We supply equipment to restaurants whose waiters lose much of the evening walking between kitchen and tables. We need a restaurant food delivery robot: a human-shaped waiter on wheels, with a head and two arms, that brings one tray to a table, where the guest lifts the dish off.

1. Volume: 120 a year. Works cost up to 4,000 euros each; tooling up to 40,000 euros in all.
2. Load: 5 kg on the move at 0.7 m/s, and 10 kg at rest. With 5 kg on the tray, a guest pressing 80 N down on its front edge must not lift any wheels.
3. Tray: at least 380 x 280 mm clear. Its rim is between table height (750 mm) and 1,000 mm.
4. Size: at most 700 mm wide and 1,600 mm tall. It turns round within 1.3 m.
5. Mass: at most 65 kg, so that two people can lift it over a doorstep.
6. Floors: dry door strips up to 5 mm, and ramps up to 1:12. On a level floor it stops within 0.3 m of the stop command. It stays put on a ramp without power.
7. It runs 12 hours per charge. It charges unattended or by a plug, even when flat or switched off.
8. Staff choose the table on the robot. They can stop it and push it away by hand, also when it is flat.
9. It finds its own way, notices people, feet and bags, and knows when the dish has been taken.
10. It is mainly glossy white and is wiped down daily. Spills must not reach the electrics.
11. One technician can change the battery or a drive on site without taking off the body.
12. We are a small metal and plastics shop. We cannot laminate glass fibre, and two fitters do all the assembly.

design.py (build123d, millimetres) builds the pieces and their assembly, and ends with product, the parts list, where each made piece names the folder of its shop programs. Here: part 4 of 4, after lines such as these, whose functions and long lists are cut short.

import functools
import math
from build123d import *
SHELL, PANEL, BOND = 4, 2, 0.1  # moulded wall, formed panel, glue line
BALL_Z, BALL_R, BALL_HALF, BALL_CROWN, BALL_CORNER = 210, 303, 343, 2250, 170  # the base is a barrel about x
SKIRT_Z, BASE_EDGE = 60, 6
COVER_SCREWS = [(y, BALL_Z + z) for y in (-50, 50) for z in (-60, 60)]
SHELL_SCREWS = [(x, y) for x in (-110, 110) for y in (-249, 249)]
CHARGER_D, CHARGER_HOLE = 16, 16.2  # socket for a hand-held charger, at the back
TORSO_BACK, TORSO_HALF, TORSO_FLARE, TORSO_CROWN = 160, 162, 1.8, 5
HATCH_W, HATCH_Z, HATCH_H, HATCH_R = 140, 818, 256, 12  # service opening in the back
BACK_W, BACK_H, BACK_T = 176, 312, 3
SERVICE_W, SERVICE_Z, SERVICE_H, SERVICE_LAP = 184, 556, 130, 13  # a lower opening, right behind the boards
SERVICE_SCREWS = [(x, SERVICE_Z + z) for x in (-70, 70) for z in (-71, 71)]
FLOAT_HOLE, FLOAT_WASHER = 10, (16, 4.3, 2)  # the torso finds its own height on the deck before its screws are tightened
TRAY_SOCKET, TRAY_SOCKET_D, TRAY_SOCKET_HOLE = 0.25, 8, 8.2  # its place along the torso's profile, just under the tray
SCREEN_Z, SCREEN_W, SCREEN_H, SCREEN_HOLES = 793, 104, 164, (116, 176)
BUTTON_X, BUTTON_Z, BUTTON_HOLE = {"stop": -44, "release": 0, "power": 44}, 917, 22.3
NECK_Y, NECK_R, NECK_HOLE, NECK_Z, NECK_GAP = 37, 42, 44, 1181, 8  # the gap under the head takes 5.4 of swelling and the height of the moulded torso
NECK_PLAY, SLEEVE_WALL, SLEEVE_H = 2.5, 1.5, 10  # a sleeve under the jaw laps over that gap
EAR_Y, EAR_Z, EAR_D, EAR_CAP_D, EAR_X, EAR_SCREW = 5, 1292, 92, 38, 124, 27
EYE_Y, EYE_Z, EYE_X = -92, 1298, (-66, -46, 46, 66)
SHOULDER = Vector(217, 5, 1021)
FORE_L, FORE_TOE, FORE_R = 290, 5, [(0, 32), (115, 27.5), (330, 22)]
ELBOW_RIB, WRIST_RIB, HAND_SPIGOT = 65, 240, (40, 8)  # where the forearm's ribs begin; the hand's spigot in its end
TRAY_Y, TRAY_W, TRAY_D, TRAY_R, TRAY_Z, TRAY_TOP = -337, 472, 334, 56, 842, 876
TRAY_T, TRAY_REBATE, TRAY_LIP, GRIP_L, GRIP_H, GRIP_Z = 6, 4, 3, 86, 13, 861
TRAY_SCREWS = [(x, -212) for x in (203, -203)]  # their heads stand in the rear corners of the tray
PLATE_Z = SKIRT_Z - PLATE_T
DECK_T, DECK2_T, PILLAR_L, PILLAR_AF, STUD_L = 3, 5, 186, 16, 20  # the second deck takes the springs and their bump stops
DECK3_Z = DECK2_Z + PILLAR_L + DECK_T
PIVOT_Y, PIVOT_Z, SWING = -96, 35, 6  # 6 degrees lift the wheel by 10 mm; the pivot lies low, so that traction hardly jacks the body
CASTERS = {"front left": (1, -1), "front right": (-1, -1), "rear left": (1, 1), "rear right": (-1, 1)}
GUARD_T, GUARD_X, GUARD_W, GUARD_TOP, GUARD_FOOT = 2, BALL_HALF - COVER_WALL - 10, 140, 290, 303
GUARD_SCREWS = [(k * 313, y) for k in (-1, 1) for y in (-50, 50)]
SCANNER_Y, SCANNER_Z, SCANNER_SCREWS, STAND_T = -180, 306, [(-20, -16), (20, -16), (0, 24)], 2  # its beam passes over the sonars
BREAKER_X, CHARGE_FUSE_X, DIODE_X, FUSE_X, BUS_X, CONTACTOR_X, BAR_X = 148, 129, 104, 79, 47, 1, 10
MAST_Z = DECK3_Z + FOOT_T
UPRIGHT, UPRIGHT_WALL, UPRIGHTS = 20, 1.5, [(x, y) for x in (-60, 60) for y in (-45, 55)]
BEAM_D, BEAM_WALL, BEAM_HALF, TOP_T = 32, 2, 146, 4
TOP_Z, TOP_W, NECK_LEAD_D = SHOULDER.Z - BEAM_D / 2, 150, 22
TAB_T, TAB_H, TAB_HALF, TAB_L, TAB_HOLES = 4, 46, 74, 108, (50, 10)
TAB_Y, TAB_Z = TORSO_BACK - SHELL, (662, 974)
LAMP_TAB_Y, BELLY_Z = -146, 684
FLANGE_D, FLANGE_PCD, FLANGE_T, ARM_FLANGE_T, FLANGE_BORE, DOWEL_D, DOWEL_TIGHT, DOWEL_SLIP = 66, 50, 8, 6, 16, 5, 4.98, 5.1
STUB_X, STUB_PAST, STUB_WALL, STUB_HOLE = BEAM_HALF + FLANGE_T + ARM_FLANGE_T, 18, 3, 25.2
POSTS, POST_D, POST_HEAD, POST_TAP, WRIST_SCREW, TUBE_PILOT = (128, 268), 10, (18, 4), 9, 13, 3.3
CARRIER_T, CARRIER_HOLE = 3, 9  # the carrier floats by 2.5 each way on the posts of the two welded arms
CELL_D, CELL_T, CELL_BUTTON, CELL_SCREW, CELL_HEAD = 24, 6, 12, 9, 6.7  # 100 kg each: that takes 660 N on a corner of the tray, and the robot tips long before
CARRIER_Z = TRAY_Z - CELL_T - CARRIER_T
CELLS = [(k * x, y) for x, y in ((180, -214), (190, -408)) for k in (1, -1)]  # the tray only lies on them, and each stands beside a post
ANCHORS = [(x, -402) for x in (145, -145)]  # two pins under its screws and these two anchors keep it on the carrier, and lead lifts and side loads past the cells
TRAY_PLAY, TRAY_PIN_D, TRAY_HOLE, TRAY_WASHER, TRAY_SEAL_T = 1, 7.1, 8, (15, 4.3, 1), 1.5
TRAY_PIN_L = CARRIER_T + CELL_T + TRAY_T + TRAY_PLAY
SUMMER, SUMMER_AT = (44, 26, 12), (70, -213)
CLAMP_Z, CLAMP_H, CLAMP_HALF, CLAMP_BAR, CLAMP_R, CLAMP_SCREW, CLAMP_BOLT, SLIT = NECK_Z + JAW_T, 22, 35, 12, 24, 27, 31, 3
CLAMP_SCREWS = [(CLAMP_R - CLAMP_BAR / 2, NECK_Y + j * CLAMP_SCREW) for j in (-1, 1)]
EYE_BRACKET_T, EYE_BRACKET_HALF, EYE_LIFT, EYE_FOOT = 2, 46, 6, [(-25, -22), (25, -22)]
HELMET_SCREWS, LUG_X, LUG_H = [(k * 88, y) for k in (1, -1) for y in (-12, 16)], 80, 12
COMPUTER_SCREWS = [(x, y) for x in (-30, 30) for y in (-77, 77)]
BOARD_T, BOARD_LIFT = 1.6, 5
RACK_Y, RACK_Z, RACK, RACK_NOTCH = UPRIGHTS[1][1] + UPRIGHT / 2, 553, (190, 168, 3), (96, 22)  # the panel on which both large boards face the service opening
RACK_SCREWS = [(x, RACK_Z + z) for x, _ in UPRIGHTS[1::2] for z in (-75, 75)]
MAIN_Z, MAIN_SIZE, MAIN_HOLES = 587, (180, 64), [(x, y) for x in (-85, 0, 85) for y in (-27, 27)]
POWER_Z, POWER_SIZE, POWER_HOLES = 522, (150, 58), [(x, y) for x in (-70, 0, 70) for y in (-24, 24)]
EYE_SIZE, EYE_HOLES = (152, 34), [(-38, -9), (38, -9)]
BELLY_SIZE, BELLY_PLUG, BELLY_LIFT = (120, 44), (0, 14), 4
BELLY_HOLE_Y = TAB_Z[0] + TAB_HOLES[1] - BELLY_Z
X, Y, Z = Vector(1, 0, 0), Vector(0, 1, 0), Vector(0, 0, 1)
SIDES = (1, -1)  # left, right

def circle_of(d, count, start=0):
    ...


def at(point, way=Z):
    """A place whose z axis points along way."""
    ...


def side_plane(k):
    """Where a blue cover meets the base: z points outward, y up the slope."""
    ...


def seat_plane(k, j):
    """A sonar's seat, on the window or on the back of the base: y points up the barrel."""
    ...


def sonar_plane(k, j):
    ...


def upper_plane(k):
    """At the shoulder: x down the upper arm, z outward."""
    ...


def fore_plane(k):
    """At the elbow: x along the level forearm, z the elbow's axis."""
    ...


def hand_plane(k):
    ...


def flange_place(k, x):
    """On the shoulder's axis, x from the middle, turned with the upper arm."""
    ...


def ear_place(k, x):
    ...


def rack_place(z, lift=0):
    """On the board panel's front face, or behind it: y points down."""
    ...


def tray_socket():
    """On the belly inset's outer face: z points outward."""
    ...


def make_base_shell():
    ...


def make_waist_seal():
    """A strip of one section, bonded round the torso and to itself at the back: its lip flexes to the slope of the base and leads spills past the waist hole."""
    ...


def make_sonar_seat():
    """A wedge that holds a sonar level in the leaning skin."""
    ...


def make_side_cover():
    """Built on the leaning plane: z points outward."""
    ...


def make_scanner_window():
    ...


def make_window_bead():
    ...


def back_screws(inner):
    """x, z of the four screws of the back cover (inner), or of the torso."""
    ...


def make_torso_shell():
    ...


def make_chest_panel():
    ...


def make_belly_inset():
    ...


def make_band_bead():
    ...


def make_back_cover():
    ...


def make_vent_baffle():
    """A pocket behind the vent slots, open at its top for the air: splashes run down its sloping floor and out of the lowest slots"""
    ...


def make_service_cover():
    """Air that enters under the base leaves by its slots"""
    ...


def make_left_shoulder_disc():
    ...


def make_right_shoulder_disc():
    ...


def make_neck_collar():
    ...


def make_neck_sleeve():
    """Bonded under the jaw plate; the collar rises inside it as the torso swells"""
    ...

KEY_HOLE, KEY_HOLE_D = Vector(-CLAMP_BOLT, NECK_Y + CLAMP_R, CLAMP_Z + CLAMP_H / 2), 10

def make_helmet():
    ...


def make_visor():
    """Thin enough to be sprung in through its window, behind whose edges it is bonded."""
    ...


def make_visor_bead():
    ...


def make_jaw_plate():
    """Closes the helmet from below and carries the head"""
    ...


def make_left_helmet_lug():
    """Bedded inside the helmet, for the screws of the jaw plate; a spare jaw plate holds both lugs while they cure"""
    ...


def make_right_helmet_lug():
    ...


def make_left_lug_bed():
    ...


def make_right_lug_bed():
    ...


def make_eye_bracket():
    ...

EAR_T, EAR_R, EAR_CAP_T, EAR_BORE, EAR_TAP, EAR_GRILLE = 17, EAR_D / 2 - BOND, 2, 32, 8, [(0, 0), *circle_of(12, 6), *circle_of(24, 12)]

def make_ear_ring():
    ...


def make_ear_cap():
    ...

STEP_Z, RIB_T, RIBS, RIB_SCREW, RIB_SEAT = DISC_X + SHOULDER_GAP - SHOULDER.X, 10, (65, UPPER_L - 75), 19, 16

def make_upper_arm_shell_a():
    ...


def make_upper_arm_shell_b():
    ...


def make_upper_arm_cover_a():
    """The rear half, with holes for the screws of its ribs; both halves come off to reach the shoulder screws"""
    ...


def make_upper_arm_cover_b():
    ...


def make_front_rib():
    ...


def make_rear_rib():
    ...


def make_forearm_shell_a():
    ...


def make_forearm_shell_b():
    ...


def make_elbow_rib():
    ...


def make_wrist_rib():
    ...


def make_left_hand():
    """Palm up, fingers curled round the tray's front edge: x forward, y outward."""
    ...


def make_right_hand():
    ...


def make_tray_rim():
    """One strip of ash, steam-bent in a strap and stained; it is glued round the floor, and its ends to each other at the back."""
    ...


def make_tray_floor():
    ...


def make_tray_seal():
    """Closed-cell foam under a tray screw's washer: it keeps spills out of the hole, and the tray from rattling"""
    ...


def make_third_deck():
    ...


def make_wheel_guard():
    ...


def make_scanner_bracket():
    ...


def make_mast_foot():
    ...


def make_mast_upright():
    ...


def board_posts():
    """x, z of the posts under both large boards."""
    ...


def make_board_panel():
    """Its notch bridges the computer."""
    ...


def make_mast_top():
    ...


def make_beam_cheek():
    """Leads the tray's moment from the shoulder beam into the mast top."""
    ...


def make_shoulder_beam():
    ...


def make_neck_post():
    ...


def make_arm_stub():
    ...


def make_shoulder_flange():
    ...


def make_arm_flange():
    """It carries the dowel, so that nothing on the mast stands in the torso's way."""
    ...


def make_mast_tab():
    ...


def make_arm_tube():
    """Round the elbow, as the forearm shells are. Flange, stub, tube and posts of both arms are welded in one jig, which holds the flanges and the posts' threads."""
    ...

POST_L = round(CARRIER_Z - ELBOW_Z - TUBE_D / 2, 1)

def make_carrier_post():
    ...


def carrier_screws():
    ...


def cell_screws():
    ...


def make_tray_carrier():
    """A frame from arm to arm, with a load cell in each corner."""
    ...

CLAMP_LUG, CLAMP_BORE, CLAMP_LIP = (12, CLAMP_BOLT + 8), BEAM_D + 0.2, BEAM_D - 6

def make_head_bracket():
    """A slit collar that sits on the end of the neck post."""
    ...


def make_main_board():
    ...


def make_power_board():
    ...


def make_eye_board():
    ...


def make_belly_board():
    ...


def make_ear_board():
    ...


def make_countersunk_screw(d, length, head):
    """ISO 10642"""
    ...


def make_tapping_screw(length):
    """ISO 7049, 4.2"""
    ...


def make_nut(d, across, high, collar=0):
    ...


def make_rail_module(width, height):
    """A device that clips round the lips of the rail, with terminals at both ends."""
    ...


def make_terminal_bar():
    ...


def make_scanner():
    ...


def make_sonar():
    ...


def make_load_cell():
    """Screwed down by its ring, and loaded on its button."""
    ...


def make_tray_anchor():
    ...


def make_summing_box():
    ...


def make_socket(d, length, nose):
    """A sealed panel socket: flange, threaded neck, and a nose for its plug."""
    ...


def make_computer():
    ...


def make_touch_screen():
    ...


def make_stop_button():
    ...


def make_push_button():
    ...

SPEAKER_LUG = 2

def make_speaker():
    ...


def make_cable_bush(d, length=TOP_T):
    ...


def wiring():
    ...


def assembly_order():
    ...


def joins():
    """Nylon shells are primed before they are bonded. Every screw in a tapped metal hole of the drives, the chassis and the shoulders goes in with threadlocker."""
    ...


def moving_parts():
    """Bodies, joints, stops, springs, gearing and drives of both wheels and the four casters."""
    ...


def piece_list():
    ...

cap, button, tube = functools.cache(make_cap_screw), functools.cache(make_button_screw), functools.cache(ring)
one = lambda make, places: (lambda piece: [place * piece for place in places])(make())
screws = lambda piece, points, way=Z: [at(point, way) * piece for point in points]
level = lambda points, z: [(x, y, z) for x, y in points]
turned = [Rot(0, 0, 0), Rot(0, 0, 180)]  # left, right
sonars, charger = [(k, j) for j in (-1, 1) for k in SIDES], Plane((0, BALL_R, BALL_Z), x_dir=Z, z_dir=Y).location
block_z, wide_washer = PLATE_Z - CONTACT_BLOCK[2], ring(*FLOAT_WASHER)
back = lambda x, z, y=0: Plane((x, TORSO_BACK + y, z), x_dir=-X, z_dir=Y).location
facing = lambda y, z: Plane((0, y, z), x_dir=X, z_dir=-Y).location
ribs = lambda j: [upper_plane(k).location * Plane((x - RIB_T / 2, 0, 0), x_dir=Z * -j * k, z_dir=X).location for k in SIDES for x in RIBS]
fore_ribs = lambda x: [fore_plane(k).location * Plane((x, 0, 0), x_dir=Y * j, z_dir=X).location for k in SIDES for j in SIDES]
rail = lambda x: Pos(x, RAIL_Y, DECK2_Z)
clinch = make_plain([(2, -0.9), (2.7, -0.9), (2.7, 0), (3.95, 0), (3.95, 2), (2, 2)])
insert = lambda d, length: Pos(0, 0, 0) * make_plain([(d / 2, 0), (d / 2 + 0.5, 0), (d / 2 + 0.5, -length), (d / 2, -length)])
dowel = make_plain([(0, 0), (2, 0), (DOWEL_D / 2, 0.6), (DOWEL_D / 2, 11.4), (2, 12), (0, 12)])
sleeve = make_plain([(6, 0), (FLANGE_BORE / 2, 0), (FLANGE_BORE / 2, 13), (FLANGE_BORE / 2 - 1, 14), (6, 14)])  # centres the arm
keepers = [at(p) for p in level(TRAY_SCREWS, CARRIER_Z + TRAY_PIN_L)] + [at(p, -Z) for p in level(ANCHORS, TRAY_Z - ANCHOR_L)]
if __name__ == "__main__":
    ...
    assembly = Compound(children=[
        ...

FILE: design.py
        *one(make_terminal_bar, [rail(BUS_X + k * BAR_X) for k in SIDES]),  # Terminal bar
        rail(CONTACTOR_X) * make_rail_module(45, 70),  # Contactor-1
        Pos(0, SCANNER_Y, 0) * make_scanner_bracket(),  # Scanner bracket-1
        Pos(0, SCANNER_Y, SCANNER_Z) * make_scanner(),  # Scanner-1
        *screws(button(3, 8), [(x, SCANNER_Y + y, SCANNER_Z - STAND_T) for x, y in SCANNER_SCREWS], -Z),  # Scanner screw
        Pos(0, 0, DECK3_Z - DECK_T) * make_third_deck(),  # Third deck-1
        rack_place(RACK_Z) * make_board_panel(),  # Board panel-1
        *screws(make_tapping_screw(9.5), [(x, RACK_Y + RACK[2], z) for x, z in RACK_SCREWS], Y),  # Panel screw
        *screws(tube(4.2, 3, RACK[2] + BOARD_LIFT), [(x, RACK_Y, z) for x, z in board_posts()], Y),  # Board post
        rack_place(MAIN_Z, RACK[2] + BOARD_LIFT) * make_main_board(),  # Main board-1
        rack_place(POWER_Z, RACK[2] + BOARD_LIFT) * make_power_board(),  # Power board-1
        *screws(button(3, 6), [(x, RACK_Y + RACK[2] + BOARD_LIFT + BOARD_T, z) for x, z in board_posts()], Y),  # Board screw
        Pos(0, 0, DECK3_Z) * make_mast_foot(),  # Mast foot-1
        *one(make_mast_upright, [Pos(x, y, MAST_Z) for x, y in UPRIGHTS]),  # Mast upright
        *one(make_mast_tab, [Pos(0, TAB_Y, TAB_Z[0]), Pos(0, TAB_Y, TAB_Z[1]) * Rot(0, 180, 0), Pos(0, LAMP_TAB_Y, TAB_Z[0]) * Rot(0, 0, 180)]),  # Mast tab
        Pos(0, 0, TOP_Z - TOP_T) * make_mast_top(),  # Mast top-1
        Plane((-BEAM_HALF, SHOULDER.Y, SHOULDER.Z), x_dir=Z, z_dir=X).location * make_shoulder_beam(),  # Shoulder beam-1
        *one(make_beam_cheek, [Plane((k * TOP_W / 2, SHOULDER.Y, SHOULDER.Z), x_dir=Y * k, z_dir=X * k).location for k in SIDES]),  # Beam cheek
        at((0, NECK_Y, TOP_Z - TOP_T), -Z) * make_cable_bush(NECK_LEAD_D),  # Neck bush-1
        *one(make_shoulder_flange, [flange_place(k, BEAM_HALF) for k in SIDES]),  # Shoulder flange
        *[flange_place(k, BEAM_HALF + 2) * Pos(-FLANGE_PCD / 2, 0, 0) * dowel for k in SIDES],  # Dowel
        *[flange_place(k, BEAM_HALF) * sleeve for k in SIDES],  # Flange sleeve
        Pos(0, NECK_Y, TOP_Z) * make_neck_post(),  # Neck post-1
        Pos(0, 0, MAST_Z) * make_computer(),  # Computer-1
        *screws(button(4, 6), level(COMPUTER_SCREWS, MAST_Z + 2)),  # Computer screw

        *screws(tube(8, 4.3, BELLY_LIFT), [(k * TAB_HOLES[0], LAMP_TAB_Y, BELLY_Z + BELLY_HOLE_Y) for k in SIDES], -Y),  # Lamp spacer
        facing(LAMP_TAB_Y - BELLY_LIFT, BELLY_Z) * make_belly_board(),  # Belly board-1
        *screws(button(4, 10), [(k * TAB_HOLES[0], LAMP_TAB_Y - BELLY_LIFT - BOARD_T, BELLY_Z + BELLY_HOLE_Y) for k in SIDES], -Y),  # Lamp screw
        Pos(0, 0, 0) * make_base_shell(),  # Base shell-1
        *screws(insert(4, 4), level(SHELL_SCREWS, SKIRT_Z), -Z),  # Shell insert
        *screws(button(4, 10), level(SHELL_SCREWS, PLATE_Z), -Z),  # Shell screw
        Pos(0, 0, 0) * make_scanner_window(),  # Scanner window-1
        Pos(0, 0, 0) * make_window_bead(),  # Window bead-1
        *one(make_sonar_seat, [seat_plane(k, j).location for k, j in sonars]),  # Sonar seat
        *one(make_sonar, [sonar_plane(k, j).location for k, j in sonars]),  # Sonar
        charger * make_socket(CHARGER_D, 12, 4),  # Charger socket-1
        charger * Pos(0, 0, -SHELL - 3.2) * make_nut(CHARGER_D, 19, 3),  # Charger socket nut-1
        *one(make_wheel_guard, turned),  # Wheel guard
        *screws(button(5, 8), level(GUARD_SCREWS, SKIRT_Z + GUARD_T)),  # Guard screw
        *[at((k * (GUARD_X - GUARD_T), y, z), X * k) * tube(7.1, 4, 12) for k in SIDES for y, z in COVER_SCREWS],  # Cover post
        *one(make_side_cover, [side_plane(k).location for k in SIDES]),  # Side cover
        *[at((k * BALL_HALF, y, z), X * k) * button(4, 10) for k in SIDES for y, z in COVER_SCREWS],  # Cover screw
        Pos(0, 0, 0) * make_torso_shell(),  # Torso shell-1
        *[back(x, z) * wide_washer for x, z in back_screws(False)],  # Wide washer
        *[back(x, z, FLOAT_WASHER[2]) * button(4, 10) for x, z in back_screws(False)],  # Torso screw
        Pos(0, 0, 0) * make_waist_seal(),  # Waist seal-1
        Pos(0, 0, 0) * make_band_bead(),  # Band bead-1
        Pos(0, 0, 0) * make_chest_panel(),  # Chest panel-1
        Pos(0, 0, 0) * make_belly_inset(),  # Belly inset-1
        tray_socket().offset(BOND / 2).location * make_socket(TRAY_SOCKET_D, 9, 8),  # Tray socket-1
        tray_socket().location * Pos(0, 0, -PANEL - 2.5) * make_nut(TRAY_SOCKET_D, 10, 2.5),  # Tray socket nut-1
        Pos(0, 0, 0) * make_left_shoulder_disc(),  # Left shoulder disc-1
        Pos(0, 0, 0) * make_right_shoulder_disc(),  # Right shoulder disc-1
        *[back(x, z) * insert(4, 4) for x, z in SERVICE_SCREWS],  # Shell insert
        back(0, SERVICE_Z) * make_service_cover(),  # Service cover-1
        back(0, SERVICE_Z) * make_vent_baffle(),  # Vent baffle-1
        *[back(x, z, BACK_T) * button(4, 8) for x, z in SERVICE_SCREWS],  # Service screw
        back(0, HATCH_Z) * make_back_cover(),  # Back cover-1
        *[back(x, z, BACK_T) * button(4, 12) for x, z in back_screws(True)],  # Back screw
        back(0, SCREEN_Z) * make_touch_screen(),  # Touch screen-1
        *[back(k * SCREEN_HOLES[0] / 2, SCREEN_Z + j * SCREEN_HOLES[1] / 2, BACK_T) * button(3, 8) for k in SIDES for j in SIDES],  # Screen screw
        back(BUTTON_X["stop"], BUTTON_Z, BACK_T) * make_stop_button(),  # Stop button-1
        back(BUTTON_X["power"], BUTTON_Z, BACK_T) * make_push_button(),  # Power button-1
        back(BUTTON_X["release"], BUTTON_Z, BACK_T) * make_push_button(),  # Release button-1
        *screws(make_nut(22, 26, 4), [(x, TORSO_BACK, BUTTON_Z) for x in BUTTON_X.values()], -Y),  # Button nut
        *one(make_arm_flange, [flange_place(k, BEAM_HALF + FLANGE_T) for k in SIDES]),  # Arm flange
        *[flange_place(k, STUB_X) * Pos(x, y, 0) * cap(6, 14) for k in SIDES for x, y in circle_of(FLANGE_PCD, 4, 45)],  # Shoulder screw
        *one(make_arm_stub, [flange_place(k, STUB_X) for k in SIDES]),  # Arm stub
        *one(make_arm_tube, [fore_plane(k).location for k in SIDES]),  # Arm tube
        *one(make_carrier_post, [Pos(point - Z * POST_L) for point in carrier_screws()]),  # Carrier post
        upper_plane(-1).location * make_upper_arm_shell_a(),  # Upper arm shell A-1
        upper_plane(1).location * make_upper_arm_shell_b(),  # Upper arm shell B-1
        upper_plane(1).location * make_upper_arm_cover_a(),  # Upper arm cover A-1
        upper_plane(-1).location * make_upper_arm_cover_b(),  # Upper arm cover B-1
        *one(make_front_rib, ribs(-1)),  # Front rib
        *one(make_rear_rib, ribs(1)),  # Rear rib
        *[place * at((k * RIB_SCREW, RIB_SEAT, RIB_T / 2), Y) * cap(4, 30) for place in ribs(1) for k in SIDES],  # Rib screw
        *one(make_forearm_shell_a, [fore_plane(k).location for k in SIDES]),  # Forearm shell A
        *one(make_forearm_shell_b, [fore_plane(k).location for k in SIDES]),  # Forearm shell B
        *one(make_elbow_rib, fore_ribs(ELBOW_RIB)),  # Elbow rib
        *one(make_wrist_rib, fore_ribs(WRIST_RIB)),  # Wrist rib
        hand_plane(1).location * make_left_hand(),  # Left hand-1
        hand_plane(-1).location * make_right_hand(),  # Right hand-1
        *[fore_plane(k).location * at((FORE_L + WRIST_SCREW, 17, 0), Y) * make_tapping_screw(13) for k in SIDES],  # Wrist screw
        Pos(0, 0, CARRIER_Z) * make_tray_carrier(),  # Tray carrier-1
        *screws(wide_washer, [point + Z * CARRIER_T for point in carrier_screws()]),  # Wide washer
        *screws(button(4, 12), [point + Z * (CARRIER_T + FLOAT_WASHER[2]) for point in carrier_screws()]),  # Carrier screw
        *one(make_load_cell, [Pos(x, y, TRAY_Z - CELL_T) for x, y in CELLS]),  # Load cell
        *screws(make_countersunk_screw(3, 6, CELL_HEAD), level(cell_screws(), CARRIER_Z), -Z),  # Cell screw
        Pos(*SUMMER_AT, CARRIER_Z - SUMMER[2]) * make_summing_box(),  # Summing box-1
        Pos(0, TRAY_Y, TRAY_Z) * make_tray_floor(),  # Tray floor-1
        Pos(0, TRAY_Y, TRAY_Z) * make_tray_rim(),  # Tray rim-1
        *screws(tube(TRAY_PIN_D, 4, TRAY_PIN_L), level(TRAY_SCREWS, CARRIER_Z)),  # Tray pin
        *screws(make_tray_seal(), level(TRAY_SCREWS, TRAY_Z + TRAY_T)),  # Tray seal
        *screws(make_tray_anchor(), level(ANCHORS, TRAY_Z)),  # Tray anchor
        *[place * tube(*TRAY_WASHER) for place in keepers],  # Tray washer
        *[place * Pos(0, 0, TRAY_WASHER[2]) * button(4, 8) for place in keepers],  # Tray screw
        Pos(0, 0, 0) * make_neck_collar(),  # Neck collar-1
        Pos(0, NECK_Y, CLAMP_Z) * Rot(0, 0, 90) * make_head_bracket(),  # Head bracket-1
        Pos(0, 0, 0) * make_jaw_plate(),  # Jaw plate-1
        Pos(0, NECK_Y, NECK_Z - SLEEVE_H) * make_neck_sleeve(),  # Neck sleeve-1
        at(KEY_HOLE + Y * (CLAMP_LUG[0] - CLAMP_R), Y) * cap(5, 25),  # Clamp screw-1
        *screws(button(5, 12), level(CLAMP_SCREWS, NECK_Z), -Z),  # Bracket screw
        Pos(0, 0, 0) * make_eye_bracket(),  # Eye bracket-1
        *screws(clinch, level(EYE_FOOT, CLAMP_Z + EYE_BRACKET_T)),  # Eye nut
        *screws(button(4, 8), level(EYE_FOOT, NECK_Z), -Z),  # Jaw screw
        *screws(tube(4.2, 3, EYE_BRACKET_T + EYE_LIFT), [(x, EYE_Y, EYE_Z + z) for x, z in EYE_HOLES], Y),  # Board post
        facing(EYE_Y, EYE_Z) * make_eye_board(),  # Eye board-1
        *screws(button(3, 6), [(x, EYE_Y - BOARD_T, EYE_Z + z) for x, z in EYE_HOLES], -Y),  # Eye screw
        Pos(0, 0, 0) * make_helmet(),  # Helmet-1
        Pos(0, 0, 0) * make_left_helmet_lug(),  # Left helmet lug-1
        Pos(0, 0, 0) * make_right_helmet_lug(),  # Right helmet lug-1
        Pos(0, 0, 0) * make_left_lug_bed(),  # Left lug bed-1
        Pos(0, 0, 0) * make_right_lug_bed(),  # Right lug bed-1
        *screws(insert(4, 8), level(HELMET_SCREWS, CLAMP_Z), -Z),  # Lug insert
        *screws(button(4, 10), level(HELMET_SCREWS, NECK_Z), -Z),  # Helmet screw
        Pos(0, 0, 0) * make_visor(),  # Visor-1
        Pos(0, 0, 0) * make_visor_bead(),  # Visor bead-1
        *one(make_speaker, [ear_place(k, EAR_X - BOARD_T) for k in SIDES]),  # Speaker
        *one(make_ear_board, [ear_place(k, EAR_X - BOARD_T) for k in SIDES]),  # Ear board
        *[ear_place(k, EAR_X - BOARD_T - SPEAKER_LUG) * at((u, 0, 0), -Z) * button(3, 10) for k in SIDES for u in (-EAR_SCREW, EAR_SCREW)],  # Ear screw
        *one(make_ear_ring, [ear_place(k, EAR_X) for k in SIDES]),  # Ear ring
        *one(make_ear_cap, [ear_place(k, EAR_X + EAR_T - EAR_CAP_T) for k in SIDES]),  # Ear cap
    ])

    product = {
        "name": "Tray-carrying waiter robot",
        "yearly": 120,
        "pieces": piece_list(),
        "joins": joins(),
        **moving_parts(),
        "rolls": {"along": [0, -1, 0], "wheels": [["left wheel", "Wheel tyre-1"], ["right wheel", "Wheel tyre-2"],
                                                  *[[f"{corner} caster", f"Caster wheel-{n}"] for n, corner in enumerate(CASTERS, 1)]]},
        "tools": [{"on": "Tray floor-1", "at": [0, TRAY_Y, TRAY_Z + TRAY_T], "payload_kg": 5}],
        "carries": [{"on": ["Tray floor-1"], "newtons": 98}],
        # Rails: 25.6 V, 16 A from the battery through fuse and breaker to the terminal block (2.5 mm2, red and black).
        #   Charging, 29.2 V, 6 A: dock contacts and charger socket each through a diode, then a 10 A fuse, to the battery's side of the breaker.
        #   So the breaker parts every load from pack and chargers alike, a flat or switched-off robot charges, and the contacts are never live.
        #   25.6 V drive rail, 2 x 6 A peak: terminal block, contactor, both drivers. 12 V, 2 A and 5 V, 2.5 A: power board, switched by the power button, whose ring returns by a third core.
        # Each motor: phases (1.5 mm2), brake, and encoder with Hall sensors, by three cables to its own driver; each driver by RS-485 to the main board.
        # Stop button: its two NC contacts lie in series with the contactor's coil, so it cuts both drivers and the brakes fall in; a transistor of the main board lies in the same loop.
        # Release button: while it is held, the power board feeds both brakes through the drivers' forced-release inputs, from ahead of power button and contactor,
        #   and the robot can be pushed. With a flat pack the brakes are lifted by their levers.
        # Lever switches: one NC contact on each brake, by its own cable to the main board and in series with the stop button, so the drives have no supply while a lever is latched.
        # Main board (12 V): four sonars, toe sensor, track sensor, four load cells (summing box, tray socket), the diodes' signal contacts, the battery's voltage, floor lamps,
        #   belly lamps, the contactor's coil, and the head. A plug of the main, the power or the eye board fits only the sockets that are wired like its own.
        # Supply leads of the rail, drivers, power board and floor lamps are single cores; the rest have several. Their plugs, and their ties to pillars and mast, are not drawn
        # Eye board: passes 12 V to the ear boards and sound to the speakers. Computer (5 V): scanner, touch screen, and main board by RS-232.
        "cables": wiring(),
        "order": assembly_order(),
        "show": [{"light": True, "seconds": 0.5}, {"move": {"roll": 700}, "seconds": 2},
                 {"move": {"left suspension": SWING, "right suspension": SWING}, "seconds": 0.4}, {"move": {"left suspension": 0, "right suspension": 0}, "seconds": 0.4},
                 {"move": {f"{corner} swivel": 180 for corner in CASTERS}, "seconds": 0.8}, {"move": {"roll": 0}, "seconds": 2}],
        "spec": {"size": [686, None, 1450], "grams": 57000, "volts": 25.6, "watts": 60, "run_hours": 12,
                 "loads": [{"on": "Tray floor-1", "newtons": 98, "way": [0, 0, -1], "at": [0, TRAY_Y, TRAY_Z + TRAY_T]}]},
    }
